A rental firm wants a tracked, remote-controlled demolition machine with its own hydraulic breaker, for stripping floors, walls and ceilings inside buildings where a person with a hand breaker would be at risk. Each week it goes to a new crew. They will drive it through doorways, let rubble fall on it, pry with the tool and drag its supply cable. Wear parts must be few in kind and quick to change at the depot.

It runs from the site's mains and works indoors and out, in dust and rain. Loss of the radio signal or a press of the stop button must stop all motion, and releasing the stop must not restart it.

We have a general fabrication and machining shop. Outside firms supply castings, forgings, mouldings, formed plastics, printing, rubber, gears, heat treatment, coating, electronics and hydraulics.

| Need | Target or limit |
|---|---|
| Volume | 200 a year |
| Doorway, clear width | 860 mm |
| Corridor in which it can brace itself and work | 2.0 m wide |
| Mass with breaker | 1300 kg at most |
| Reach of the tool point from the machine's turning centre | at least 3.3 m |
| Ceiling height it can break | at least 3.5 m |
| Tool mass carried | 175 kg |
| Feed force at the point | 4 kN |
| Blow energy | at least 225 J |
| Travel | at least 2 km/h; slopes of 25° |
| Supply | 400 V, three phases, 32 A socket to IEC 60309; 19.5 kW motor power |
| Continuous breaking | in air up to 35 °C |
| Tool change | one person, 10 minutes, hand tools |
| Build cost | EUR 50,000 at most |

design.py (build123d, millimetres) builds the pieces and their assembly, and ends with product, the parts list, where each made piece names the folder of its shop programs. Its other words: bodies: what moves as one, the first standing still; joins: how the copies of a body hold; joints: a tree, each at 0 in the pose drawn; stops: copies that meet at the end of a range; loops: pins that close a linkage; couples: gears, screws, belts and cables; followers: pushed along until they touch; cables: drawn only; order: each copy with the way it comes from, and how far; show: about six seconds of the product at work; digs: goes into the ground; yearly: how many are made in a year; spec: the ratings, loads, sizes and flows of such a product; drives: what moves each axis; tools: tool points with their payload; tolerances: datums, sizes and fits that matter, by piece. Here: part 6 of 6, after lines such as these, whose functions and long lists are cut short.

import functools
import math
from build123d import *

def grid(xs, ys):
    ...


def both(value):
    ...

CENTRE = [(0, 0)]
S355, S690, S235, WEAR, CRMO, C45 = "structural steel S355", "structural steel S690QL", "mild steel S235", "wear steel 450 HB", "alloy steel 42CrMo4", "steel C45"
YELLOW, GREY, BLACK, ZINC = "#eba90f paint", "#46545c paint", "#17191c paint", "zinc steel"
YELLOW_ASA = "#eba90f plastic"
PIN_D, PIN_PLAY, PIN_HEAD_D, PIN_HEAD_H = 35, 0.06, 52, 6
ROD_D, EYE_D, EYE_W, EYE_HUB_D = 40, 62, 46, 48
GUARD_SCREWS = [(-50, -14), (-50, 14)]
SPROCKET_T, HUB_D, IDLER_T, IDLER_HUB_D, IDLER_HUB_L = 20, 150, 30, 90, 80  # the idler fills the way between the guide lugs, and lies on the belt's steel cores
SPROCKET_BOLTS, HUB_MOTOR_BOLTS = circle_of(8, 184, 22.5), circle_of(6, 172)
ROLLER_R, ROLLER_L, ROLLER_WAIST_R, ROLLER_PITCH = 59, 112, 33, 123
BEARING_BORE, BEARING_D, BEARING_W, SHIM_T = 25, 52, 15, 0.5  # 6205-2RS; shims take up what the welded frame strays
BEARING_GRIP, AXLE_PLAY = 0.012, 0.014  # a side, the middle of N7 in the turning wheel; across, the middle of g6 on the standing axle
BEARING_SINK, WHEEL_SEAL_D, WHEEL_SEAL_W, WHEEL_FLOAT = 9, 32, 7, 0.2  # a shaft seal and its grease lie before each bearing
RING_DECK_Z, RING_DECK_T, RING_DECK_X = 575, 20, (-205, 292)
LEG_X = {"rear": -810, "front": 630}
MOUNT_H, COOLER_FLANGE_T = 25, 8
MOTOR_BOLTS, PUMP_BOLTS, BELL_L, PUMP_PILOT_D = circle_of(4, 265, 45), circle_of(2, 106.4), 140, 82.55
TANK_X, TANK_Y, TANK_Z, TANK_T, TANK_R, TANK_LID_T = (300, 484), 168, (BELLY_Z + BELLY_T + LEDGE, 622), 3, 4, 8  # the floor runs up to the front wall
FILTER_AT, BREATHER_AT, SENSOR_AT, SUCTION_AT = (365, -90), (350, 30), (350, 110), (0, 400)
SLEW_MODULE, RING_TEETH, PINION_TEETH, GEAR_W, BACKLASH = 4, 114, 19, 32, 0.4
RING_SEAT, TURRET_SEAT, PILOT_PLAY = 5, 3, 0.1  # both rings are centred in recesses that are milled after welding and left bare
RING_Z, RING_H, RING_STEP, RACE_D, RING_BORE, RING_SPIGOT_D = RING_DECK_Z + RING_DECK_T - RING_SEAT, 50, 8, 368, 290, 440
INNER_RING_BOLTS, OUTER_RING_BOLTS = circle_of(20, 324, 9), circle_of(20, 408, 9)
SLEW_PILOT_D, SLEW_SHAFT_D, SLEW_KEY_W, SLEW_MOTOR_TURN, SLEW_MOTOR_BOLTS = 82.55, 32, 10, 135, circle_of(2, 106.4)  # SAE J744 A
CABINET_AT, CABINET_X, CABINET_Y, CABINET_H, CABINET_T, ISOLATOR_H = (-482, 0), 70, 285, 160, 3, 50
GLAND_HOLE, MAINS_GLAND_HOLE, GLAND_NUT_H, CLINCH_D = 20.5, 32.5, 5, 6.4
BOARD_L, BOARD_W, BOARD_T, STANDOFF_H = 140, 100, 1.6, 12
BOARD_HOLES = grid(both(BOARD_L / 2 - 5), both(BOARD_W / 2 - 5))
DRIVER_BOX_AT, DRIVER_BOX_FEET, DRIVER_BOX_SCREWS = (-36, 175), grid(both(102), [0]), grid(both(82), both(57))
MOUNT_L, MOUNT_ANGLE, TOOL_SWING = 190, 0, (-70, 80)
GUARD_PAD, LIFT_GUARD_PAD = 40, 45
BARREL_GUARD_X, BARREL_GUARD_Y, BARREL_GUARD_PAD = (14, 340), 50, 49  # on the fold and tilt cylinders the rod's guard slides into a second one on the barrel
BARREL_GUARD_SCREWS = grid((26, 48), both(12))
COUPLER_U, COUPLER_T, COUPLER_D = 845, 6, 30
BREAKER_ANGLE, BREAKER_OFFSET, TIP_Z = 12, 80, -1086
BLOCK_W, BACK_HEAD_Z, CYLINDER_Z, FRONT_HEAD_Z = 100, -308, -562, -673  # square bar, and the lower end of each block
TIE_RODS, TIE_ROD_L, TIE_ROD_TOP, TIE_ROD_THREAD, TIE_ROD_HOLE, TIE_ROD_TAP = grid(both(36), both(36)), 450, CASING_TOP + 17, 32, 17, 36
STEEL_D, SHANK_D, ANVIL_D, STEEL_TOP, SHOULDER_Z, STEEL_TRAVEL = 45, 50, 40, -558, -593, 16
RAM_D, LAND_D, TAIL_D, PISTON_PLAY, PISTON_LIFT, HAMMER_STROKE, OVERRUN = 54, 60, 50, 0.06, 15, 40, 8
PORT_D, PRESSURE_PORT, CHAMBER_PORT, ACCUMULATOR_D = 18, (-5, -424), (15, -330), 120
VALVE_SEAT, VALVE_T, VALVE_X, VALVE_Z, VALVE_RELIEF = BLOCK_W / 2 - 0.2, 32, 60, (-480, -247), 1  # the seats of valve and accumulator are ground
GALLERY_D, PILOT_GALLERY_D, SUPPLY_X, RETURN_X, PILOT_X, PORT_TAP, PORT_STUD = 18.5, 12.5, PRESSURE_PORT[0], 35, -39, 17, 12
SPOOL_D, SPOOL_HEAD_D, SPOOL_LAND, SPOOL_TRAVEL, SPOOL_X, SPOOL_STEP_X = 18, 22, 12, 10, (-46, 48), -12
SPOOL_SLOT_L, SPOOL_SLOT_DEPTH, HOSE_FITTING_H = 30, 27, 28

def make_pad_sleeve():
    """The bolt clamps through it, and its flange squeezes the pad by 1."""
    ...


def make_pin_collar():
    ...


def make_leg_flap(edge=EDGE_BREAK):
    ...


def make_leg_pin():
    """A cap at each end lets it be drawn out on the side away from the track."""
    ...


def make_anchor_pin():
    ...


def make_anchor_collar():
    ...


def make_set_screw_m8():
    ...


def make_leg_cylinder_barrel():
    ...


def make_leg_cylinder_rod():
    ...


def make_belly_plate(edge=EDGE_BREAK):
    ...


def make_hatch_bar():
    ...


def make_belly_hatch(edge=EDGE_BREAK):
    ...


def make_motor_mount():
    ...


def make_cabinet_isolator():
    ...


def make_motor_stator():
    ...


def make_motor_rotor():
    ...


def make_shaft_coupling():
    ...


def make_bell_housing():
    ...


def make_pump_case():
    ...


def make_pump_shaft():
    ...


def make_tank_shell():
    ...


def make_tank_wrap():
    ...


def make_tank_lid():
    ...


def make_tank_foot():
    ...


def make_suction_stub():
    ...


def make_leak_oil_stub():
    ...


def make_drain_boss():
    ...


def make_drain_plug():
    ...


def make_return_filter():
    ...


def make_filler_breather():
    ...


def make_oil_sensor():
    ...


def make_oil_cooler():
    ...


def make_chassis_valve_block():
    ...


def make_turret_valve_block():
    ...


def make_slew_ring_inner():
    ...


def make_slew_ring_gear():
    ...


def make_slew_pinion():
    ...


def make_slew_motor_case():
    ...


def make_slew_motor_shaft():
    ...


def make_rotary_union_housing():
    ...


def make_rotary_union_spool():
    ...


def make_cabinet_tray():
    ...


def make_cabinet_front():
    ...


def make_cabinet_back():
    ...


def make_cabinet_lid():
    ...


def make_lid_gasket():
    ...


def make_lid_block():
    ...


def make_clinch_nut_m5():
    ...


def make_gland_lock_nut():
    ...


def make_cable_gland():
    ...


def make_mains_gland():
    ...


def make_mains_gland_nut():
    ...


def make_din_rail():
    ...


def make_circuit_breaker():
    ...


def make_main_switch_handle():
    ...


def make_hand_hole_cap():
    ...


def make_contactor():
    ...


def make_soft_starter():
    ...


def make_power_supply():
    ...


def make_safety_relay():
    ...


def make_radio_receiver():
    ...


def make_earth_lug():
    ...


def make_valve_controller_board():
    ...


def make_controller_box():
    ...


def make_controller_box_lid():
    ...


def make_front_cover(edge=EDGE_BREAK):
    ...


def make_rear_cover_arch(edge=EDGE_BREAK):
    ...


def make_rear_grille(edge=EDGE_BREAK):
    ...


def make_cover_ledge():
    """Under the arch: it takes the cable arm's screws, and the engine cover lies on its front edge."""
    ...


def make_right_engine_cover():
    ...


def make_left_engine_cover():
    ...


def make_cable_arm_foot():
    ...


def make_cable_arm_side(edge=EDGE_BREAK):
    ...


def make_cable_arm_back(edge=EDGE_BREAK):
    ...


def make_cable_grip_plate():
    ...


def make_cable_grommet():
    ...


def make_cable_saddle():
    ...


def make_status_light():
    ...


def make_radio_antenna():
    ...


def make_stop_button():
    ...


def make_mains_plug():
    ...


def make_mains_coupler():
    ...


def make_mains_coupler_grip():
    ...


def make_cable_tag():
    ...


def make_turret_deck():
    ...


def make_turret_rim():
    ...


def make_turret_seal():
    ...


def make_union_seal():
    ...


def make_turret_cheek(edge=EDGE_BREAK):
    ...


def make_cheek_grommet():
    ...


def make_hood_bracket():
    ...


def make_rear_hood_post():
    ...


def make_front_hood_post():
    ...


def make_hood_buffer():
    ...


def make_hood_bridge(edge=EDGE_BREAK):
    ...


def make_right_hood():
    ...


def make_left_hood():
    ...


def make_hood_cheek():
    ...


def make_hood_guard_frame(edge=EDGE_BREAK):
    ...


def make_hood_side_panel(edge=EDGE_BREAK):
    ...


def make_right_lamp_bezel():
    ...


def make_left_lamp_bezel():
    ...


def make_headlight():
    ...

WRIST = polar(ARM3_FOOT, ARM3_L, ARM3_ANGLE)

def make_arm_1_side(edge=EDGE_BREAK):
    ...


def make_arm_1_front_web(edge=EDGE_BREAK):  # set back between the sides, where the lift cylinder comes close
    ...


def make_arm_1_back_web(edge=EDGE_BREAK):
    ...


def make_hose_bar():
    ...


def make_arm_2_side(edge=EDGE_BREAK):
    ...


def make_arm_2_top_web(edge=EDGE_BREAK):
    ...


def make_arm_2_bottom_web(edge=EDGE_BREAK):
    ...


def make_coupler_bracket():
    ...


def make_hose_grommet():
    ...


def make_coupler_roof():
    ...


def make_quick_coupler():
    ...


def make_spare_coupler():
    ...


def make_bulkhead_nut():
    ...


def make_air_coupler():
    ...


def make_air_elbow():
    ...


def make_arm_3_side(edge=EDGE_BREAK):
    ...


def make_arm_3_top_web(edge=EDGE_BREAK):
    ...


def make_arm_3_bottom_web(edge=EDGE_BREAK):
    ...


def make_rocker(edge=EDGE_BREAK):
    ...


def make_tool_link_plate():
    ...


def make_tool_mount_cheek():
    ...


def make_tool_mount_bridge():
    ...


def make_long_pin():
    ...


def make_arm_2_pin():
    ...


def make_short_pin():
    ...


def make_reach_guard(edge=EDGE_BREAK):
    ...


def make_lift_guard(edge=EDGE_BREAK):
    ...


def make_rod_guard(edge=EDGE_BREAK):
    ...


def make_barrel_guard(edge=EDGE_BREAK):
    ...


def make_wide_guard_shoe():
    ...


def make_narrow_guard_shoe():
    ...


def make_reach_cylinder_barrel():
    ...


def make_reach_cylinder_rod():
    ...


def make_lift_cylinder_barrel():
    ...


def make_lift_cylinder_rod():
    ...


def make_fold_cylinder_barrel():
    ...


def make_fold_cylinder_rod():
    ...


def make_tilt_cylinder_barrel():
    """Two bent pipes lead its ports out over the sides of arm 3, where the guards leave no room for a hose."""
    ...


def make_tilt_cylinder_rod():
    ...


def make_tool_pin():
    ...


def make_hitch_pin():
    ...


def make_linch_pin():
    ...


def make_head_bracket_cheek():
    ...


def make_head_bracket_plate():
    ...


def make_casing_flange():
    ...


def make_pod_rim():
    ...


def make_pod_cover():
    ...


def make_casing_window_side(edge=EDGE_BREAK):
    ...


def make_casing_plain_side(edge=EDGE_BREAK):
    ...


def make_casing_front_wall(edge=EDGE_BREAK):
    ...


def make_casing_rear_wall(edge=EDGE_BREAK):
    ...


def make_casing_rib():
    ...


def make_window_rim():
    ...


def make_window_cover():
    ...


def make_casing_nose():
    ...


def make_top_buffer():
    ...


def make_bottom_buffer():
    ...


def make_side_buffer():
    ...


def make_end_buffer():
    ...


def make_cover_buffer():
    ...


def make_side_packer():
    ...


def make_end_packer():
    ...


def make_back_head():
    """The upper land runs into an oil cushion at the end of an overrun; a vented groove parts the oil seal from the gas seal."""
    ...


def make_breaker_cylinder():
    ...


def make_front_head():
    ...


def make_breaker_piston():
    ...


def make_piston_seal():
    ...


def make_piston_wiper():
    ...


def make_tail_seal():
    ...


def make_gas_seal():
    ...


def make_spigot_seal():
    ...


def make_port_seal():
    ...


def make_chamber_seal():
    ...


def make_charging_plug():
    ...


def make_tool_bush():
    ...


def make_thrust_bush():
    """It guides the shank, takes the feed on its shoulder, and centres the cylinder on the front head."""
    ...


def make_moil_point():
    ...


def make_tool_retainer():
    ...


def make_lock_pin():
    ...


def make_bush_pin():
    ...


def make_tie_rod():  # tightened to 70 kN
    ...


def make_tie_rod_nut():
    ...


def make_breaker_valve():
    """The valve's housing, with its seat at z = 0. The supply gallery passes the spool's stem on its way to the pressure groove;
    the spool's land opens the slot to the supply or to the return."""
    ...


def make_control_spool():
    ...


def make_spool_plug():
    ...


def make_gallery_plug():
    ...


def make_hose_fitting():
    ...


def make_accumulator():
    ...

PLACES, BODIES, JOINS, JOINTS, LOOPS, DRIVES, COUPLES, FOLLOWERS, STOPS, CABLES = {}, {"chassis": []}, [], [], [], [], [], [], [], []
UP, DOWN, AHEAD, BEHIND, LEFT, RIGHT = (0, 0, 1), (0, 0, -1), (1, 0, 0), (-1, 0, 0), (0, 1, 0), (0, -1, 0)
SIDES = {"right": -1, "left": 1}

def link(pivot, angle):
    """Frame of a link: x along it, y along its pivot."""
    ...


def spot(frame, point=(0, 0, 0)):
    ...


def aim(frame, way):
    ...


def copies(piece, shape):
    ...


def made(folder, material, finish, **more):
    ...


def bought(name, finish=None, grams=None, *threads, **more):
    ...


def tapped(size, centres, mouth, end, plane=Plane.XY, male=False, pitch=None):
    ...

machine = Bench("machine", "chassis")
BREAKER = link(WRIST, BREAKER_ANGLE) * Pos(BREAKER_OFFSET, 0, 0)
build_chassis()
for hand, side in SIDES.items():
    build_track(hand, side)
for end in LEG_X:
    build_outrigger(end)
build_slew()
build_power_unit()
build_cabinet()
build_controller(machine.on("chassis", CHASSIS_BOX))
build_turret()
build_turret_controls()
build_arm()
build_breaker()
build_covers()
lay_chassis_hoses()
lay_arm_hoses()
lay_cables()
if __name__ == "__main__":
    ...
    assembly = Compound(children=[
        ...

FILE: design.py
        *copies("Pad sleeve", make_pad_sleeve()),  # Pad sleeve
        *copies("Pin collar", make_pin_collar()),  # Pin collar
        *copies("Leg flap", make_leg_flap()),  # Leg flap
        *copies("Leg pin", make_leg_pin()),  # Leg pin
        *copies("Anchor pin", make_anchor_pin()),  # Anchor pin
        *copies("Anchor collar", make_anchor_collar()),  # Anchor collar
        *copies("Set screw M8, thread lock", make_set_screw_m8()),  # Set screw M8, thread lock
        *copies("Leg cylinder barrel", make_leg_cylinder_barrel()),  # Leg cylinder barrel
        *copies("Leg cylinder rod", make_leg_cylinder_rod()),  # Leg cylinder rod
        *copies("Belly plate", make_belly_plate()),  # Belly plate
        *copies("Hatch bar", make_hatch_bar()),  # Hatch bar
        *copies("Belly hatch", make_belly_hatch()),  # Belly hatch
        *copies("Motor mount", make_motor_mount()),  # Motor mount
        *copies("Cabinet isolator", make_cabinet_isolator()),  # Cabinet isolator
        *copies("Motor stator", make_motor_stator()),  # Motor stator
        *copies("Motor rotor", make_motor_rotor()),  # Motor rotor
        *copies("Shaft coupling", make_shaft_coupling()),  # Shaft coupling
        *copies("Bell housing", make_bell_housing()),  # Bell housing
        *copies("Pump case", make_pump_case()),  # Pump case
        *copies("Pump shaft", make_pump_shaft()),  # Pump shaft
        *copies("Tank shell", make_tank_shell()),  # Tank shell
        *copies("Tank wrap", make_tank_wrap()),  # Tank wrap
        *copies("Tank lid", make_tank_lid()),  # Tank lid
        *copies("Tank foot", make_tank_foot()),  # Tank foot
        *copies("Suction stub", make_suction_stub()),  # Suction stub
        *copies("Leak oil stub", make_leak_oil_stub()),  # Leak oil stub
        *copies("Drain boss", make_drain_boss()),  # Drain boss
        *copies("Drain plug", make_drain_plug()),  # Drain plug
        *copies("Return filter", make_return_filter()),  # Return filter
        *copies("Filler breather", make_filler_breather()),  # Filler breather
        *copies("Oil sensor", make_oil_sensor()),  # Oil sensor
        *copies("Oil cooler", make_oil_cooler()),  # Oil cooler
        *copies("Chassis valve block", make_chassis_valve_block()),  # Chassis valve block
        *copies("Turret valve block", make_turret_valve_block()),  # Turret valve block
        *copies("Slew ring inner", make_slew_ring_inner()),  # Slew ring inner
        *copies("Slew ring gear", make_slew_ring_gear()),  # Slew ring gear
        *copies("Slew pinion", make_slew_pinion()),  # Slew pinion
        *copies("Slew motor case", make_slew_motor_case()),  # Slew motor case
        *copies("Slew motor shaft", make_slew_motor_shaft()),  # Slew motor shaft
        *copies("Rotary union housing", make_rotary_union_housing()),  # Rotary union housing
        *copies("Rotary union spool", make_rotary_union_spool()),  # Rotary union spool
        *copies("Cabinet tray", make_cabinet_tray()),  # Cabinet tray
        *copies("Cabinet front", make_cabinet_front()),  # Cabinet front
        *copies("Cabinet back", make_cabinet_back()),  # Cabinet back
        *copies("Cabinet lid", make_cabinet_lid()),  # Cabinet lid
        *copies("Lid gasket", make_lid_gasket()),  # Lid gasket
        *copies("Lid block", make_lid_block()),  # Lid block
        *copies("Clinch nut M5", make_clinch_nut_m5()),  # Clinch nut M5
        *copies("Gland lock nut", make_gland_lock_nut()),  # Gland lock nut
        *copies("Cable gland", make_cable_gland()),  # Cable gland
        *copies("Mains gland", make_mains_gland()),  # Mains gland
        *copies("Mains gland nut", make_mains_gland_nut()),  # Mains gland nut
        *copies("DIN rail", make_din_rail()),  # DIN rail
        *copies("Circuit breaker", make_circuit_breaker()),  # Circuit breaker
        *copies("Main switch handle", make_main_switch_handle()),  # Main switch handle
        *copies("Contactor", make_contactor()),  # Contactor
        *copies("Soft starter", make_soft_starter()),  # Soft starter
        *copies("Power supply", make_power_supply()),  # Power supply
        *copies("Safety relay", make_safety_relay()),  # Safety relay
        *copies("Radio receiver", make_radio_receiver()),  # Radio receiver
        *copies("Earth lug", make_earth_lug()),  # Earth lug
        *copies("Valve controller board", make_valve_controller_board()),  # Valve controller board
        *copies("Controller box", make_controller_box()),  # Controller box
        *copies("Controller box lid", make_controller_box_lid()),  # Controller box lid
        *copies("Front cover", make_front_cover()),  # Front cover
        *copies("Rear cover arch", make_rear_cover_arch()),  # Rear cover arch
        *copies("Rear grille", make_rear_grille()),  # Rear grille
        *copies("Cover ledge", make_cover_ledge()),  # Cover ledge
        *copies("Right engine cover", make_right_engine_cover()),  # Right engine cover
        *copies("Left engine cover", make_left_engine_cover()),  # Left engine cover
        *copies("Hand hole cap", make_hand_hole_cap()),  # Hand hole cap
        *copies("Cable arm foot", make_cable_arm_foot()),  # Cable arm foot
        *copies("Cable arm side", make_cable_arm_side()),  # Cable arm side
        *copies("Cable arm back", make_cable_arm_back()),  # Cable arm back
        *copies("Cable grip plate", make_cable_grip_plate()),  # Cable grip plate
        *copies("Cable grommet", make_cable_grommet()),  # Cable grommet
        *copies("Cable saddle", make_cable_saddle()),  # Cable saddle
        *copies("Status light", make_status_light()),  # Status light
        *copies("Radio antenna", make_radio_antenna()),  # Radio antenna
        *copies("Stop button", make_stop_button()),  # Stop button

        *copies("Mains plug", make_mains_plug()),  # Mains plug
        *copies("Mains coupler", make_mains_coupler()),  # Mains coupler
        *copies("Mains coupler grip", make_mains_coupler_grip()),  # Mains coupler grip
        *copies("Cable tag", make_cable_tag()),  # Cable tag
        *copies("Turret deck", make_turret_deck()),  # Turret deck
        *copies("Turret rim", make_turret_rim()),  # Turret rim
        *copies("Turret seal", make_turret_seal()),  # Turret seal
        *copies("Union seal", make_union_seal()),  # Union seal
        *copies("Turret cheek", make_turret_cheek()),  # Turret cheek
        *copies("Cheek grommet", make_cheek_grommet()),  # Cheek grommet
        *copies("Hood bracket", make_hood_bracket()),  # Hood bracket
        *copies("Rear hood post", make_rear_hood_post()),  # Rear hood post
        *copies("Front hood post", make_front_hood_post()),  # Front hood post
        *copies("Hood buffer", make_hood_buffer()),  # Hood buffer
        *copies("Hood bridge", make_hood_bridge()),  # Hood bridge
        *copies("Right hood", make_right_hood()),  # Right hood
        *copies("Left hood", make_left_hood()),  # Left hood
        *copies("Hood cheek", make_hood_cheek()),  # Hood cheek
        *copies("Hood guard frame", make_hood_guard_frame()),  # Hood guard frame
        *copies("Hood side panel", make_hood_side_panel()),  # Hood side panel
        *copies("Right lamp bezel", make_right_lamp_bezel()),  # Right lamp bezel
        *copies("Left lamp bezel", make_left_lamp_bezel()),  # Left lamp bezel
        *copies("Headlight", make_headlight()),  # Headlight
        *copies("Arm 1 side", make_arm_1_side()),  # Arm 1 side
        *copies("Arm 1 front web", make_arm_1_front_web()),  # Arm 1 front web
        *copies("Arm 1 back web", make_arm_1_back_web()),  # Arm 1 back web
        *copies("Hose bar", make_hose_bar()),  # Hose bar
        *copies("Arm 2 side", make_arm_2_side()),  # Arm 2 side
        *copies("Arm 2 top web", make_arm_2_top_web()),  # Arm 2 top web
        *copies("Arm 2 bottom web", make_arm_2_bottom_web()),  # Arm 2 bottom web
        *copies("Coupler bracket", make_coupler_bracket()),  # Coupler bracket
        *copies("Hose grommet", make_hose_grommet()),  # Hose grommet
        *copies("Air coupler", make_air_coupler()),  # Air coupler
        *copies("Coupler roof", make_coupler_roof()),  # Coupler roof
        *copies("Quick coupler", make_quick_coupler()),  # Quick coupler
        *copies("Spare coupler", make_spare_coupler()),  # Spare coupler
        *copies("Bulkhead nut, thread lock", make_bulkhead_nut()),  # Bulkhead nut, thread lock
        *copies("Arm 3 side", make_arm_3_side()),  # Arm 3 side
        *copies("Arm 3 top web", make_arm_3_top_web()),  # Arm 3 top web
        *copies("Arm 3 bottom web", make_arm_3_bottom_web()),  # Arm 3 bottom web
        *copies("Rocker", make_rocker()),  # Rocker
        *copies("Tool link plate", make_tool_link_plate()),  # Tool link plate
        *copies("Tool mount cheek", make_tool_mount_cheek()),  # Tool mount cheek
        *copies("Tool mount bridge", make_tool_mount_bridge()),  # Tool mount bridge
        *copies("Long pin", make_long_pin()),  # Long pin
        *copies("Arm 2 pin", make_arm_2_pin()),  # Arm 2 pin
        *copies("Short pin", make_short_pin()),  # Short pin
        *copies("Reach guard", make_reach_guard()),  # Reach guard
        *copies("Lift guard", make_lift_guard()),  # Lift guard
        *copies("Rod guard", make_rod_guard()),  # Rod guard
        *copies("Barrel guard", make_barrel_guard()),  # Barrel guard
        *copies("Wide guard shoe", make_wide_guard_shoe()),  # Wide guard shoe
        *copies("Narrow guard shoe", make_narrow_guard_shoe()),  # Narrow guard shoe
        *copies("Reach cylinder barrel", make_reach_cylinder_barrel()),  # Reach cylinder barrel
        *copies("Reach cylinder rod", make_reach_cylinder_rod()),  # Reach cylinder rod
        *copies("Lift cylinder barrel", make_lift_cylinder_barrel()),  # Lift cylinder barrel
        *copies("Lift cylinder rod", make_lift_cylinder_rod()),  # Lift cylinder rod
        *copies("Fold cylinder barrel", make_fold_cylinder_barrel()),  # Fold cylinder barrel
        *copies("Fold cylinder rod", make_fold_cylinder_rod()),  # Fold cylinder rod
        *copies("Tilt cylinder barrel", make_tilt_cylinder_barrel()),  # Tilt cylinder barrel
        *copies("Tilt cylinder rod", make_tilt_cylinder_rod()),  # Tilt cylinder rod
        *copies("Tool pin", make_tool_pin()),  # Tool pin
        *copies("Hitch pin", make_hitch_pin()),  # Hitch pin
        *copies("Linch pin", make_linch_pin()),  # Linch pin
        *copies("Head bracket cheek", make_head_bracket_cheek()),  # Head bracket cheek
        *copies("Head bracket plate", make_head_bracket_plate()),  # Head bracket plate
        *copies("Casing flange", make_casing_flange()),  # Casing flange
        *copies("Casing window side", make_casing_window_side()),  # Casing window side
        *copies("Casing plain side", make_casing_plain_side()),  # Casing plain side
        *copies("Casing front wall", make_casing_front_wall()),  # Casing front wall
        *copies("Casing rear wall", make_casing_rear_wall()),  # Casing rear wall
        *copies("Casing nose", make_casing_nose()),  # Casing nose
        *copies("Casing rib", make_casing_rib()),  # Casing rib
        *copies("Window rim", make_window_rim()),  # Window rim
        *copies("Window cover", make_window_cover()),  # Window cover
        *copies("Pod rim", make_pod_rim()),  # Pod rim
        *copies("Pod cover", make_pod_cover()),  # Pod cover
        *copies("Side packer", make_side_packer()),  # Side packer
        *copies("End packer", make_end_packer()),  # End packer
        *copies("Top buffer", make_top_buffer()),  # Top buffer
        *copies("Bottom buffer", make_bottom_buffer()),  # Bottom buffer
        *copies("Side buffer", make_side_buffer()),  # Side buffer
        *copies("End buffer", make_end_buffer()),  # End buffer
        *copies("Cover buffer", make_cover_buffer()),  # Cover buffer
        *copies("Back head", make_back_head()),  # Back head
        *copies("Breaker cylinder", make_breaker_cylinder()),  # Breaker cylinder
        *copies("Front head", make_front_head()),  # Front head
        *copies("Breaker piston", make_breaker_piston()),  # Breaker piston
        *copies("Piston seal", make_piston_seal()),  # Piston seal
        *copies("Piston wiper", make_piston_wiper()),  # Piston wiper
        *copies("Tail seal", make_tail_seal()),  # Tail seal
        *copies("Gas seal", make_gas_seal()),  # Gas seal
        *copies("Spigot seal", make_spigot_seal()),  # Spigot seal
        *copies("Port seal", make_port_seal()),  # Port seal
        *copies("Chamber seal", make_chamber_seal()),  # Chamber seal
        *copies("Charging plug", make_charging_plug()),  # Charging plug
        *copies("Tool bush", make_tool_bush()),  # Tool bush
        *copies("Thrust bush", make_thrust_bush()),  # Thrust bush
        *copies("Bush pin", make_bush_pin()),  # Bush pin
        *copies("Moil point", make_moil_point()),  # Moil point
        *copies("Tool retainer", make_tool_retainer()),  # Tool retainer
        *copies("Lock pin", make_lock_pin()),  # Lock pin
        *copies("Tie rod", make_tie_rod()),  # Tie rod
        *copies("Tie rod nut, thread lock", make_tie_rod_nut()),  # Tie rod nut, thread lock
        *copies("Breaker valve", make_breaker_valve()),  # Breaker valve
        *copies("Control spool", make_control_spool()),  # Control spool
        *copies("Spool plug", make_spool_plug()),  # Spool plug
        *copies("Gallery plug", make_gallery_plug()),  # Gallery plug
        *copies("Hose fitting", make_hose_fitting()),  # Hose fitting
        *copies("Air elbow", make_air_elbow()),  # Air elbow
        *copies("Accumulator", make_accumulator()),  # Accumulator
    ])

LEGS = [f"{end} {hand} leg" for end in LEG_X for hand in SIDES]
BLOWS = [{"move": {"hammer": PISTON_LIFT + lift, "moil point": STEEL_TRAVEL + min(lift, 0), "control spool": spool}, "seconds": 0.1}
         for lift, spool in ((HAMMER_STROKE, SPOOL_TRAVEL), (-8, 0))]
BREAKER_INLET, BREAKER_OUTLET = (spot(BREAKER, (x, -VALVE_SEAT - VALVE_T / 2, VALVE_Z[1] + HOSE_FITTING_H - 4)) for x in (SUPPLY_X, RETURN_X))
UPPER_CHAMBER = spot(BREAKER, (0, LAND_D / 2 + 3, CHAMBER_PORT[1]))

product = {
    "name": "Tracked hydraulic demolition robot with breaker",
    "yearly": 200,
    "pieces": {
        "Hex bolt M12, thread lock": bought("ISO4017 M12x25"),
        "Flange bolt M12, thread lock": bought("ISO4017 M12x30"),
        "Ring screw M12, thread lock": bought("ISO4762 M12x50"),
        "Ring bolt M12, thread lock": bought("ISO4017 M12x40 10.9"),
        "Cap screw M12, thread lock": bought("ISO4762 M12x35"),
        "Washer M12": bought("ISO7089 M12", ZINC),
        "Large washer M12": bought("large washer ISO 7093-1, 13 x 37 x 3", ZINC, 22, material="steel"),
        "Hex bolt M10, thread lock": bought("ISO4017 M10x20"),
        "Cap screw M10, thread lock": bought("ISO4762 M10x35"),
        "Cap screw M8, thread lock": bought("ISO4762 M8x35"),
        "Button screw M8, nylon patch": bought("ISO7380 M8x16", ZINC),
        "Short button screw M8, thread lock": bought("ISO7380 M8x12", ZINC),
        "Long button screw M8, thread lock": bought("ISO7380 M8x20", ZINC),
        "Foot screw M8, thread lock": bought("ISO4762 M8x30"),
        "Short bolt M10, thread lock": bought("ISO4017 M10x16"),
        "Short screw M5, thread lock": bought("ISO4762 M5x8"),
        "Washer M5": bought("ISO7089 M5", ZINC),
        "Washer M8": bought("ISO7089 M8", ZINC),
        "Cap screw M5, thread lock": bought("ISO4762 M5x12"),
        "Board screw M3, thread lock": bought("ISO4762 M3x6"),
        "Grease nipple": bought("grease nipple DIN 71412 A, M8", ZINC, 4, tapped(8, CENTRE, 0, -8, male=True), material="steel"),
        "Pin cap": made("pin_cap", C45, ZINC),
        "Expander sleeve": bought("slit taper sleeve 35 x 11 for expanding pivot pins", ZINC, 16, material="steel"),
        "Dust seal": bought("wiper ring 35 x 42 x 4 with steel case", "black rubber", 5, material="rubber NBR"),
        "Pivot bush": made("pivot_bush", "phosphor bronze", "bronze"),
        "Pivot boss": made("pivot_boss", S355, YELLOW),
        "Chassis side": made("chassis_side", S355, GREY),
        "Chassis end": made("chassis_end", S355, GREY),
        "End flange": made("end_flange", S355, GREY),
        "Flange dowel": bought("hardened dowel pin ISO 8734 20 m6 x 40", "steel", 97, material="steel"),
        "Belly ledge": made("belly_ledge", S355, GREY),
        "Fender deck": made("fender_deck", S355, GREY),
        "Ring deck": made("ring_deck", S355, GREY),
        "Skirt": made("skirt", S355, GREY),
        "Tail plate": made("tail_plate", S355, GREY),
        "Cover rail": made("cover_rail", S355, GREY),
        "Nose rail": made("nose_rail", S355, GREY),
        "Track frame outer": made("track_frame_outer", S355, GREY),
        "Track frame inner": made("track_frame_inner", S355, GREY),
        "Track frame top": made("track_frame_top", S355, GREY),
        "Track frame end": made("track_frame_end", S355, GREY),
        "Track beam": made("track_beam", S355, GREY),
        "Track skid": made("track_skid", S355, GREY),
        "Tensioner abutment": made("tensioner_abutment", S355, GREY),
        "Yoke rail": made("yoke_rail", S355, GREY),
        "Chevron backing": made("chevron_backing", S235, YELLOW),
        "Access cover": made("access_cover", S355, GREY),
        "Hub motor case": bought("hydraulic track motor with planetary gear, spring brake and counterbalance valve with brake release, 800 N m", BLACK, 12000, tapped(12, HUB_MOTOR_BOLTS, 0, 22), material="ductile iron"),
        "Hub motor drum": bought("hydraulic track motor with planetary gear, spring brake and counterbalance valve with brake release, 800 N m", BLACK, 9000, tapped(10, SPROCKET_BOLTS, 85, 68), material="ductile iron"),
        "Sprocket": made("sprocket", WEAR, BLACK),
        "Rubber track": bought("rubber track belt 180 x 72 x 36 with steel cores and staggered roller rails", "black rubber", 27000, material="rubber NR"),
        "Wide roller": made("wide_roller", C45, BLACK),
        "Narrow roller": made("narrow_roller", C45, BLACK),
        "Idler hub": made("idler_hub", S355, BLACK),
        "Idler disc": made("idler_disc", S355, BLACK),
        "Roller axle": made("roller_axle", C45, "blackened steel"),
        "Idler axle": made("idler_axle", C45, "blackened steel"),
        "Axle shim": bought("shim washer 13 x 30 x 0.5", "steel", 2, material="steel"),
        "Seal sleeve": made("seal_sleeve", "stainless steel 304", "stainless"),
        "Wheel seal": bought("shaft seal DIN 3760 AS 32 x 52 x 7, with dust lip", "black rubber", 14, material="rubber NBR"),
        "Bearing inner ring": bought("BEARING 6205"),
        "Bearing outer ring": bought("BEARING 6205"),
        "Yoke arm": made("yoke_arm", S355, GREY),
        "Yoke back": made("yoke_back", S355, GREY),
        "Track tensioner": bought("grease tensioning cylinder 22 x 60 with nipple and relief valve", ZINC, 900, material="steel"),
        "Housing outer plate": made("housing_outer_plate", S355, GREY),
        "Housing inner plate": made("housing_inner_plate", S355, GREY),
        "Housing floor": made("housing_floor", S355, GREY),
        "Housing roof": made("housing_roof", S355, GREY),
        "Leg boss": made("leg_boss", S355, GREY),
        "Flap tube": made("flap_tube", S355, GREY),
        "Flap pin": made("flap_pin", C45, ZINC),
        "Front hatch": made("front_hatch", S355, GREY),
        "Rear hatch": made("rear_hatch", S355, GREY),
        "Right leg half": made("right_leg_half", S355, YELLOW),
        "Left leg half": made("left_leg_half", S355, YELLOW),
        "Leg floor": made("leg_floor", S355, YELLOW),
        "Foot plate": made("foot_plate", S355, YELLOW),
        "Foot pad": made("foot_pad", "rubber NR", "black rubber"),
        "Pad sleeve": made("pad_sleeve", S235, ZINC),
        "Pin collar": made("pin_collar", S355, YELLOW),
        "Leg flap": made("leg_flap", S355, GREY),
        "Leg pin": made("leg_pin", CRMO, ZINC),
        "Anchor pin": made("anchor_pin", CRMO, ZINC),
        "Anchor collar": made("anchor_collar", S355, GREY),
        "Set screw M8, thread lock": bought("ISO4026 M8x25"),
        "Leg cylinder barrel": bought("hydraulic cylinder 70/40 x 159 with load-holding valve and bronze-bushed eyes, 180 bar", BLACK, 4500, tapped(8, CENTRE, -EYE_D / 2, 1 - PIN_D / 2, Plane.YZ), material="steel"),
        "Leg cylinder rod": bought("hydraulic cylinder 70/40 x 159 with load-holding valve and bronze-bushed eyes, 180 bar", "chrome", 4600, tapped(8, CENTRE, EYE_D / 2, PIN_D / 2 - 1, Plane.YZ), material="steel"),
        "Belly plate": made("belly_plate", S355, GREY),
        "Hatch bar": made("hatch_bar", S355, GREY),
        "Belly hatch": made("belly_hatch", S355, GREY),
        "Motor mount": bought("anti-vibration mount 50 x 25 with steel end plates, M10", "black rubber", 160, tapped(10, CENTRE, 0, 11), tapped(10, CENTRE, MOUNT_H, MOUNT_H - 11)),
        "Cabinet isolator": bought("anti-vibration mount 50 x 50 with steel end plates, M8", "black rubber", 180, tapped(8, CENTRE, 0, -8, male=True), tapped(8, CENTRE, ISOLATOR_H, ISOLATOR_H - 16)),
        "Motor stator": bought("induction motor 400 V 19.5 kW 2930 rpm, IEC 132 B35, with thermistors", "#3d5a78 paint", 56000, material="aluminium"),
        "Motor rotor": bought("induction motor 400 V 19.5 kW 2930 rpm, IEC 132 B35, with thermistors", "steel", 24000, material="steel"),
        "Shaft coupling": bought("jaw coupling size 38, bores 38 and 19.05 with keyways", "steel", 1800, material="steel"),
        "Bell housing": bought("bell housing 300, IEC 132 to SAE A", "aluminium", 3200, tapped(12, MOTOR_BOLTS, 0, 16, Plane.YZ), tapped(10, PUMP_BOLTS, BELL_L, BELL_L - 22, Plane.YZ), material="aluminium"),
        "Pump case": bought("variable axial piston pump 18 cm3, load sensing, with torque limiter 54 N m, 180 bar, SAE A", BLACK, 11000, material="cast iron"),
        "Pump shaft": bought("variable axial piston pump 18 cm3, load sensing, with torque limiter 54 N m, 180 bar, SAE A", "steel", 450, material="steel"),
        "Tank shell": made("tank_shell", S235, BLACK),
        "Tank wrap": made("tank_wrap", S235, BLACK),
        "Tank lid": made("tank_lid", S235, BLACK),
        "Tank foot": made("tank_foot", S235, BLACK),
        "Suction stub": made("suction_stub", S235, BLACK),
        "Leak oil stub": made("leak_oil_stub", S235, BLACK),
        "Drain boss": made("drain_boss", S235, BLACK),
        "Drain plug": bought("screw plug DIN 908 M20 x 1.5 with bonded seal", ZINC, 45, tapped(20, CENTRE, 0, -14, male=True, pitch=1.5), material="steel"),
        "Return filter": bought("tank-top return filter 10 micron, 100 l/min, with clogging switch", "aluminium", 1200, material="aluminium"),
        "Filler breather": bought("filler breather M20 x 1.5", "black plastic", 90, tapped(20, CENTRE, 0, -8, male=True, pitch=1.5)),
        "Oil sensor": bought("oil level and temperature sensor 24 V, M20 x 1.5", "brass", 220, tapped(20, CENTRE, 0, -8, male=True, pitch=1.5)),
        "Oil cooler": bought("oil cooler 10 kW at 50 K, core 580 x 175 x 63, with bypass valve and three guarded outward-blowing fans 24 V 60 W", BLACK, 13000, material="aluminium"),
        "Chassis valve block": bought("proportional valve block, 7 sections of 15 l/min, inlet G1/2 with relief valve 200 bar, slew section with shock and suction valves 200 bar, return G3/4, load sensing, coils 24 V 0.7 A, with pressure sensor", "blackened steel", 19000, material="cast iron"),
        "Turret valve block": bought("proportional valve block, 6 sections with spool stops, four of 30 l/min and two of 55, inlet G1/2, return G3/4, load sensing, coils 24 V 0.7 A", "blackened steel", 17000, material="cast iron"),
        "Slew ring inner": bought("four-point ball slewing ring bearing 464 x 290 x 58, sealed, 114 induction-hardened teeth of module 4", "blackened steel", 14000, material="steel"),
        "Slew ring gear": bought("four-point ball slewing ring bearing 464 x 290 x 58, sealed, 114 induction-hardened teeth of module 4", "blackened steel", 19000, tapped(12, OUTER_RING_BOLTS, RING_H, RING_H - 24), material="steel"),
        "Slew pinion": made("slew_pinion", CRMO, "blackened steel"),
        "Slew motor case": bought("hydraulic orbital motor 200 cm3, 480 N m, with spring brake 500 N m", BLACK, 10000, tapped(12, SLEW_MOTOR_BOLTS, 0, -18), material="cast iron"),
        "Slew motor shaft": bought("hydraulic orbital motor 200 cm3, 480 N m, with spring brake 500 N m", "steel", 1300, tapped(12, CENTRE, GEAR_W - 1, GEAR_W - 24), material="steel"),
        "Rotary union housing": bought("hydraulic rotary union, 3 passages (DN12, DN16, DN4), with slip ring for 24 V and CAN, and angle sensor on CAN", ZINC, 5000, material="steel"),
        "Rotary union spool": bought("hydraulic rotary union, 3 passages (DN12, DN16, DN4), with slip ring for 24 V and CAN, and angle sensor on CAN", ZINC, 4500, material="steel"),
        "Cabinet tray": made("cabinet_tray", S235, "#c9ccc8 paint"),
        "Cabinet front": made("cabinet_front", S235, "#c9ccc8 paint"),
        "Cabinet back": made("cabinet_back", S235, "#c9ccc8 paint"),
        "Cabinet lid": made("cabinet_lid", S235, "#c9ccc8 paint"),
        "Lid gasket": made("lid_gasket", "foam", "black rubber"),
        "Lid block": made("lid_block", S235, "#c9ccc8 paint"),
        "Clinch nut M5": bought("CLINCH M5"),
        "Gland lock nut": bought("lock nut M20 x 1.5 for cable glands", "brass", 7, tapped(20, CENTRE, 0, GLAND_NUT_H, pitch=1.5), material="brass"),
        "Cable gland": bought("cable gland M20 x 1.5 with strain relief, IP68, for cables of 4 to 9", "black plastic", 15, tapped(20, CENTRE, 0, -8, male=True, pitch=1.5)),
        "Mains gland": bought("brass cable gland M32 x 1.5 with strain relief clamp, IP68, for cables of 15 to 21", "nickel", 95, tapped(32, CENTRE, 0, -9, male=True, pitch=1.5), material="brass"),
        "Mains gland nut": bought("lock nut M32 x 1.5 for cable glands", "brass", 13, tapped(32, CENTRE, 0, GLAND_NUT_H, pitch=1.5), material="brass"),
        "DIN rail": bought("top-hat rail EN 60715 35 x 7.5, 270 long", ZINC, 95, material="steel"),
        "Circuit breaker": bought("three-pole motor circuit breaker and main switch 400 V 32 A, temperature-compensated, DIN rail, with extension shaft", "light grey plastic", 430),
        "Main switch handle": bought("padlockable door-coupling rotary handle, on, tripped, off and reset, IP65, stud M20 x 1.5", "red plastic", 110, tapped(20, CENTRE, 0, -10, male=True, pitch=1.5)),
        "Contactor": bought("contactor 400 V 40 A with mirror contact, coil 24 V, DIN rail", "light grey plastic", 420),
        "Soft starter": bought("soft starter 400 V 22 kW with phase monitor, 54 x 187 x 153", "dark grey plastic", 1000),
        "Power supply": bought("power supply 400 V to 24 V 20 A with fuse, DIN rail", "aluminium", 900),
        "Safety relay": bought("two-channel safety relay 24 V with monitored manual reset, DIN rail", "yellow plastic", 180),
        "Radio receiver": bought("radio remote receiver 24 V with CAN, stop, reset and run relays and antenna socket, DIN rail", "black plastic", 250),
        "Earth lug": bought("earth ring cable lug M5 for two cores of 6 mm2, with serrated lock washer", "brass", 6, material="copper"),
        "Valve controller board": made("valve_controller_board", "FR4", "green plastic"),
        "Controller box": bought("die-cast aluminium enclosure 180 x 130 x 50 with flanges and grommets, IP66", "aluminium", 520, tapped(3, BOARD_HOLES, STANDOFF_H, 4), tapped(5, DRIVER_BOX_SCREWS, 47, 33), material="aluminium"),
        "Controller box lid": bought("lid with gasket for die-cast enclosure 180 x 130", "aluminium", 190, material="aluminium"),
        "Front cover": made("front_cover", S235, GREY),
        "Rear cover arch": made("rear_cover_arch", S235, GREY),
        "Rear grille": made("rear_grille", S235, GREY),
        "Cover ledge": made("cover_ledge", S235, GREY),
        "Right engine cover": made("right_engine_cover", "ASA", YELLOW_ASA),
        "Left engine cover": made("left_engine_cover", "ASA", YELLOW_ASA),
        "Hand hole cap": bought("blind rubber grommet 110 for 4 mm plate, with pull tab", "black rubber", 50, material="rubber EPDM"),
        "Cable arm foot": made("cable_arm_foot", S235, GREY),
        "Cable arm side": made("cable_arm_side", S235, GREY),
        "Cable arm back": made("cable_arm_back", S235, GREY),
        "Cable grip plate": made("cable_grip_plate", S235, GREY),
        "Cable grommet": bought("rubber grommet 40 x 46 for 6 mm plate", "black rubber", 8, material="rubber EPDM"),
        "Cable saddle": made("cable_saddle", "aluminium 6061-T6", "aluminium"),
        "Status light": bought("LED light bar, green, 24 V 4 W, IP67", "#45f078 plastic", 60),
        "Radio antenna": bought("low-profile radio antenna, stud M20 x 1.5", "#2b3338 plastic", 160, tapped(20, CENTRE, 0, -10, male=True, pitch=1.5)),
        "Stop button": bought("emergency stop button 22 mm, two channels, 24 V", "red plastic", 70),
        "Mains plug": bought("plug IEC 60309 400 V 32 A 5 poles", "#d5d6d2 plastic", 330),
        "Mains coupler": bought("coupler with hinged lid IEC 60309 400 V 32 A 5 poles", "#c8202a plastic", 260),
        "Mains coupler grip": bought("coupler with hinged lid IEC 60309 400 V 32 A 5 poles", "#d5d6d2 plastic", 150),
        "Cable tag": made("cable_tag", "PP", "#a8ecd0 plastic"),  # printed on both faces: on a slope the nose faces uphill, on the way up and down
        "Turret deck": made("turret_deck", S355, BLACK),
        "Turret rim": made("turret_rim", S235, BLACK),
        "Turret seal": bought("V-ring VA-600", "black rubber", 380, material="rubber NBR"),
        "Union seal": bought("V-ring VA-70", "black rubber", 9, material="rubber NBR"),
        "Turret cheek": made("turret_cheek", S355, BLACK),
        "Cheek grommet": bought("rubber grommet 50 x 56 for 15 mm plate", "black rubber", 12, material="rubber EPDM"),
        "Hood bracket": made("hood_bracket", S235, BLACK),
        "Rear hood post": made("rear_hood_post", S235, BLACK),
        "Front hood post": made("front_hood_post", S235, BLACK),
        "Hood buffer": bought("domed rubber ferrule for tube 25", "black rubber", 12, material="rubber EPDM"),
        "Hood bridge": made("hood_bridge", S355, YELLOW),
        "Right hood": made("right_hood", "ASA", YELLOW_ASA),
        "Left hood": made("left_hood", "ASA", YELLOW_ASA),
        "Hood cheek": made("hood_cheek", "ASA", YELLOW_ASA),
        "Hood guard frame": made("hood_guard_frame", S235, "#2b3338 paint"),
        "Hood side panel": made("hood_side_panel", S235, YELLOW),
        "Right lamp bezel": made("right_lamp_bezel", "PA12", "black plastic"),
        "Left lamp bezel": made("left_lamp_bezel", "PA12", "black plastic"),
        "Headlight": bought("LED work lamp 24 V 18 W with guard bars, IP67", "chrome", 240, tapped(5, grid(both(30), [0]), 0, 12)),
        "Arm 1 side": made("arm_1_side", S355, YELLOW),
        "Arm 1 front web": made("arm_1_front_web", S355, YELLOW),
        "Arm 1 back web": made("arm_1_back_web", S355, YELLOW),
        "Hose bar": made("hose_bar", S235, YELLOW),
        "Arm 2 side": made("arm_2_side", S690, YELLOW),
        "Arm 2 top web": made("arm_2_top_web", S355, YELLOW),
        "Arm 2 bottom web": made("arm_2_bottom_web", S355, YELLOW),
        "Coupler bracket": made("coupler_bracket", S355, BLACK),
        "Hose grommet": bought("rubber grommet 20 x 26 for 6 mm plate", "black rubber", 4, material="rubber EPDM"),
        "Air coupler": bought("air coupler DN 5 with capped inlet, stud M12", ZINC, 190, tapped(12, CENTRE, 0, -10, male=True), material="steel"),
        "Coupler roof": made("coupler_roof", S355, YELLOW),
        "Quick coupler": bought("flat-face hydraulic quick coupling ISO 16028 size 12, bulkhead M30 x 1.5, with hose ferrules", ZINC, 750, tapped(COUPLER_D, CENTRE, 0, -14, male=True, pitch=1.5), material="steel"),
        "Spare coupler": bought("flat-face hydraulic coupling socket ISO 16028 size 12, bulkhead M30 x 1.5, with hose ferrule", ZINC, 450, tapped(COUPLER_D, CENTRE, 0, -14, male=True, pitch=1.5), material="steel"),
        "Bulkhead nut, thread lock": bought("bulkhead lock nut M30 x 1.5", ZINC, 25, tapped(COUPLER_D, CENTRE, 0, 8, pitch=1.5), material="steel"),
        "Arm 3 side": made("arm_3_side", S355, YELLOW),
        "Arm 3 top web": made("arm_3_top_web", S355, YELLOW),
        "Arm 3 bottom web": made("arm_3_bottom_web", S355, YELLOW),
        "Rocker": made("rocker", S355, YELLOW),
        "Tool link plate": made("tool_link_plate", S355, YELLOW),
        "Tool mount cheek": made("tool_mount_cheek", S355, "#8a9490 paint"),
        "Tool mount bridge": made("tool_mount_bridge", S355, "#8a9490 paint"),
        "Long pin": made("long_pin", CRMO, ZINC),
        "Arm 2 pin": made("arm_2_pin", CRMO, ZINC),
        "Short pin": made("short_pin", CRMO, ZINC),
        "Reach guard": made("reach_guard", S235, BLACK),
        "Lift guard": made("lift_guard", S235, BLACK),
        "Rod guard": made("rod_guard", S235, BLACK),
        "Barrel guard": made("barrel_guard", S235, BLACK),
        "Wide guard shoe": made("wide_guard_shoe", "acetal (POM)", "black plastic"),
        "Narrow guard shoe": made("narrow_guard_shoe", "acetal (POM)", "black plastic"),
        "Reach cylinder barrel": bought("hydraulic cylinder 70/40 x 369 with load-holding valve and bronze-bushed eyes, 180 bar", BLACK, 6700, material="steel"),
        "Reach cylinder rod": bought("hydraulic cylinder 70/40 x 369 with load-holding valve and bronze-bushed eyes, 180 bar", "chrome", 6300, tapped(8, GUARD_SCREWS, LIFT_GUARD_PAD, LIFT_GUARD_PAD - 18), material="steel"),
        "Lift cylinder barrel": bought("hydraulic cylinder 70/40 x 340 with load-holding valve and bronze-bushed eyes, 180 bar", BLACK, 6800, material="steel"),
        "Lift cylinder rod": bought("hydraulic cylinder 70/40 x 340 with load-holding valve and bronze-bushed eyes, 180 bar", "chrome", 6500, tapped(8, GUARD_SCREWS, LIFT_GUARD_PAD, LIFT_GUARD_PAD - 18), material="steel"),
        "Fold cylinder barrel": bought("hydraulic cylinder 63/40 x 351 with load-holding valve and bronze-bushed eyes, 180 bar", BLACK, 5900, tapped(8, BARREL_GUARD_SCREWS, BARREL_GUARD_PAD, BARREL_GUARD_PAD - 12), material="steel"),
        "Fold cylinder rod": bought("hydraulic cylinder 63/40 x 351 with load-holding valve and bronze-bushed eyes, 180 bar", "chrome", 6200, tapped(8, GUARD_SCREWS, GUARD_PAD, GUARD_PAD - 18), material="steel"),
        "Tilt cylinder barrel": bought("hydraulic cylinder 63/40 x 313 with load-holding valve and bronze-bushed eyes, 180 bar", BLACK, 5500, tapped(8, BARREL_GUARD_SCREWS, BARREL_GUARD_PAD, BARREL_GUARD_PAD - 12), material="steel"),
        "Tilt cylinder rod": bought("hydraulic cylinder 63/40 x 313 with load-holding valve and bronze-bushed eyes, 180 bar", "chrome", 6400, tapped(8, GUARD_SCREWS, GUARD_PAD, GUARD_PAD - 18), material="steel"),
        "Tool pin": made("tool_pin", CRMO, "blackened steel"),
        "Hitch pin": made("hitch_pin", CRMO, ZINC),
        "Linch pin": bought("linch pin DIN 11023, 6 mm, with spring clip ring", ZINC, 25, material="steel"),
        "Head bracket cheek": made("head_bracket_cheek", S355, BLACK),
        "Head bracket plate": made("head_bracket_plate", S355, BLACK),
        "Casing flange": made("casing_flange", S355, YELLOW),
        "Casing window side": made("casing_window_side", S355, YELLOW),
        "Casing plain side": made("casing_plain_side", S355, YELLOW),
        "Casing front wall": made("casing_front_wall", S355, YELLOW),
        "Casing rear wall": made("casing_rear_wall", S355, YELLOW),
        "Casing nose": made("casing_nose", S355, YELLOW),
        "Casing rib": made("casing_rib", S355, YELLOW),
        "Window rim": made("window_rim", S355, YELLOW),
        "Window cover": made("window_cover", S355, YELLOW),
        "Pod rim": made("pod_rim", S355, YELLOW),
        "Pod cover": made("pod_cover", S355, YELLOW),
        "Side packer": made("side_packer", S355, YELLOW),
        "End packer": made("end_packer", S355, YELLOW),
        "Top buffer": made("top_buffer", "rubber NBR", "black rubber"),
        "Bottom buffer": made("bottom_buffer", "rubber NBR", "black rubber"),
        "Side buffer": made("side_buffer", "rubber NBR", "black rubber"),
        "End buffer": made("end_buffer", "rubber NBR", "black rubber"),
        "Cover buffer": made("cover_buffer", "rubber NBR", "black rubber"),
        "Back head": made("back_head", CRMO, YELLOW),
        "Breaker cylinder": made("breaker_cylinder", CRMO, YELLOW),
        "Front head": made("front_head", CRMO, "#b9b7ae paint", threads=tapped(16, TIE_RODS, CYLINDER_Z, CYLINDER_Z - TIE_ROD_THREAD)),
        "Breaker piston": made("breaker_piston", CRMO, "steel"),
        "Piston seal": bought("step seal 54 x 65 x 4.2, PTFE slide ring on an O-ring, 400 bar, 15 m/s", "black rubber", 6, material="rubber NBR"),
        "Piston wiper": bought("double wiper 54 x 65 x 4.2, PTFE scraper ring on an O-ring, 15 m/s", "black rubber", 6, material="rubber NBR"),
        "Tail seal": bought("step seal 50 x 61 x 4.2, PTFE slide ring on an O-ring, 400 bar, 15 m/s", "black rubber", 5, material="rubber NBR"),
        "Gas seal": bought("gas seal for breakers 50 x 61 x 4.2, PTFE slide ring on an X-ring", "black rubber", 5, material="rubber NBR"),
        "Spigot seal": bought("ORING 71x2", material="rubber NBR"),
        "Port seal": bought("ORING 24x2", material="rubber NBR"),
        "Chamber seal": bought("ORING 32x2", material="rubber NBR"),
        "Charging plug": bought("nitrogen charging plug M10 with check valve and bonded seal", ZINC, 20, tapped(10, CENTRE, 0, -12, male=True), material="steel"),
        "Tool bush": made("tool_bush", CRMO, "#b9b7ae paint"),
        "Thrust bush": made("thrust_bush", CRMO, "steel"),
        "Bush pin": bought("slotted spring pin ISO 8752 8 x 100", "blackened steel", 24, material="spring steel"),
        "Moil point": bought("hardened moil point for hydraulic breakers, shank 50", "blackened steel", 6300, material="steel"),
        "Tool retainer": made("tool_retainer", CRMO, "blackened steel"),
        "Lock pin": bought("slotted spring pin ISO 8752 10 x 200", "blackened steel", 75, material="spring steel"),
        "Tie rod": bought("waisted stud DIN 2510 M16 x 450, class 10.9, rolled threads", "blackened steel", 450,
                          *(tapped(16, CENTRE, *run, male=True) for run in ((0, -TIE_ROD_THREAD), (TIE_ROD_THREAD - TIE_ROD_L, -TIE_ROD_L))), material=CRMO),
        "Tie rod nut, thread lock": bought("ISO4032 M16"),
        "Breaker valve": made("breaker_valve", C45, YELLOW),
        "Control spool": made("control_spool", CRMO, "steel"),
        "Spool plug": bought("screw plug M24 x 1.5 with stop nose and bonded seal", ZINC, 60, tapped(24, CENTRE, 0, -PORT_STUD, male=True, pitch=1.5), material="steel"),
        "Gallery plug": bought("screw plug DIN 908 M14 x 1.5 with bonded seal", ZINC, 20, tapped(14, CENTRE, 0, -PORT_STUD, male=True, pitch=1.5), material="steel"),
        "Hose fitting": bought("hose fitting DN 12, stud M20 x 1.5 with seal", ZINC, 80, tapped(20, CENTRE, 0, -PORT_STUD, male=True, pitch=1.5), material="steel"),
        "Air elbow": bought("swivel elbow for air hose 8, with check valve, stud M8", "brass", 25, tapped(8, CENTRE, 0, -8, male=True), material="brass"),
        "Accumulator": bought("diaphragm accumulator for breakers 0.2 l, 210 bar, charged to 60 bar, four-bolt flange with spigot 25", BLACK, 2900, material="steel"),
    },
    "bodies": BODIES,
    "joins": JOINS,
    "joints": JOINTS,
    "loops": LOOPS,
    "couples": COUPLES,
    "followers": FOLLOWERS,
    "stops": STOPS,
    "drives": DRIVES,
    "tools": [{"on": "Tool mount bridge-1", "at": spot(link(WRIST, MOUNT_ANGLE), (MOUNT_L / 2, 0, -37)), "payload_kg": 175}],

    # 400 V, three phases, 32 A: mains plug, cable 4G6, circuit breaker, contactor, soft starter, cable 4G6, pump motor; earth on the cabinet's stud, and from a second one to the chassis.
    # 24 V, 20 A, from the power supply behind the breaker: safety relay, radio receiver, both valve controllers (5 A each), three fans (7.5 A). Each branch has cores of 2.5 mm2.
    # 3.3 V, 1 A and 5 V, 0.1 A: converters on each valve controller. Each coil lies between a high-side and a low-side switch, and its current is measured.
    # Stop button and radio receiver: two channels each to the safety relay, which drops contactor and soft starter; the pump stops, and the spring brakes and holding valves close.
    # Start: releasing a stop restarts nothing. The safety relay closes again only on a pulse from the transmitter's reset key, through the receiver's reset relay and the
    # contactor's mirror contact; the receiver's run relay, set by the start key and cleared by every stop or reset, then tells the soft starter to run.
    # The circuit breaker is the main switch: it is switched, reset and padlocked by the handle on the cabinet's lid, without a tool.
    # The motor's thermistors go to the soft starter.
    # Chassis controller: 14 coils of the chassis valve block (tracks, slew, four legs) and the status lights; oil sensor and filter switch on its inputs.
    # Turret controller, on 24 V and CAN through the slip ring: 12 coils of the turret valve block (four cylinders, breaker, spare) and both headlights.
    # The rotary union's angle sensor gives both controllers the turret's angle over the same CAN.
    # Oil, up to 180 bar and up to 52 l/min: pump, chassis valve block and rotary union, turret valve block; two hoses to each motor and cylinder; back through cooler and filter.
    # Only the tool sections pass the pump's full flow. Spool stops hold the arm's cylinders to 30 l/min into or out of the piston side; the chassis sections give 15.
    # Load sensing runs from the turret valve block to the pump's regulator; the breaker's section is limited to 160 bar; the pump's leak oil has its own hose.
    # The pump's torque limiter holds the motor to 16.7 kW, which leaves the socket's current for the 24 V supply.
    # The relief valve in the chassis block guards the whole pressure line. Shock valves in its slew section brake the turret, and counterbalance valves in the hub motors hold the tracks downhill.
    "cables": CABLES,
    "order": machine.steps,
    "digs": ["Moil point-1"],
    "tolerances": {
        "Ring deck": {"features": [{"at": [0, 0, RING_DECK_T - RING_SEAT / 2], "d": RACE_D + PILOT_PLAY, "size": "H9"}]},
        "Turret deck": {"features": [{"at": [0, 0, TURRET_SEAT / 2], "d": RING_SPIGOT_D + PILOT_PLAY, "size": "H9"}]},
        **{piece: {"features": [{"at": [0, 0, z], "d": round(BEARING_D - 2 * BEARING_GRIP, 3), "size": "JS7"} for z in both(length / 2 - BEARING_SINK - BEARING_W / 2)]}
           for piece, length in (("Wide roller", ROLLER_L), ("Narrow roller", ROLLER_L), ("Idler hub", IDLER_HUB_L))},
        **{piece: {"features": [{"at": [BEARING_BORE / 2, 0, z], "size": "js6"} for z in both(length / 2 - BEARING_SINK - BEARING_W / 2)]}
           for piece, length in (("Roller axle", ROLLER_L), ("Idler axle", IDLER_HUB_L))},
    },
    "show": [
        {"move": {**dict.fromkeys(LEGS, 100), "right track": 180, "left track": 180, "pump drive": 720}, "seconds": 1.0},
        {"move": {**dict.fromkeys(LEGS, 0), "right track": 360, "left track": 360, "pump drive": 1440}, "seconds": 1.0},
        {"move": {"slew": 25, "arm 1": -20, "arm 2": 35, "arm 3": 25, "tool tilt": 35}, "seconds": 1.2},
        *BLOWS,
        {"move": {"slew": -20, "arm 1": -25, "arm 2": 15, "arm 3": 0, "tool tilt": -2}, "seconds": 1.3},
        *BLOWS,
        {"move": {"slew": 0, "arm 1": 0, "arm 2": 0, "arm 3": 0, "tool tilt": 0, "hammer": 0, "moil point": 0}, "seconds": 0.8},
    ],
    "spec": {
        "grams": 1165000,  # 990 kg machine and a breaker of the 175 kg class
        "volts": 400, "watts": 19500, "use": "outdoor", "size": [None, 1583, None],
        "loads": [{"on": "Moil point-1", "newtons": 4000, "way": aim(BREAKER, UP), "at": spot(BREAKER, (0, 0, TIP_Z))}],  # feed force
        "flows": [{"of": "oil", "bar": 0, "in": [*FILTER_AT, TANK_Z[0] + 140], "out": [TANK_X[0] - 22, *SUCTION_AT], "bore": 25},
                  {"of": "oil", "bar": 160, "in": BREAKER_INLET, "out": spot(BREAKER, (0, LAND_D / 2 + 3, PRESSURE_PORT[1]))},
                  {"of": "oil", "bar": 160, "in": BREAKER_INLET, "out": UPPER_CHAMBER, "open": {"control spool": SPOOL_TRAVEL}, "shut": {"control spool": 0}},
                  {"of": "oil", "bar": 160, "in": UPPER_CHAMBER, "out": BREAKER_OUTLET, "open": {"control spool": 0}, "shut": {"control spool": SPOOL_TRAVEL}}],
    },
}
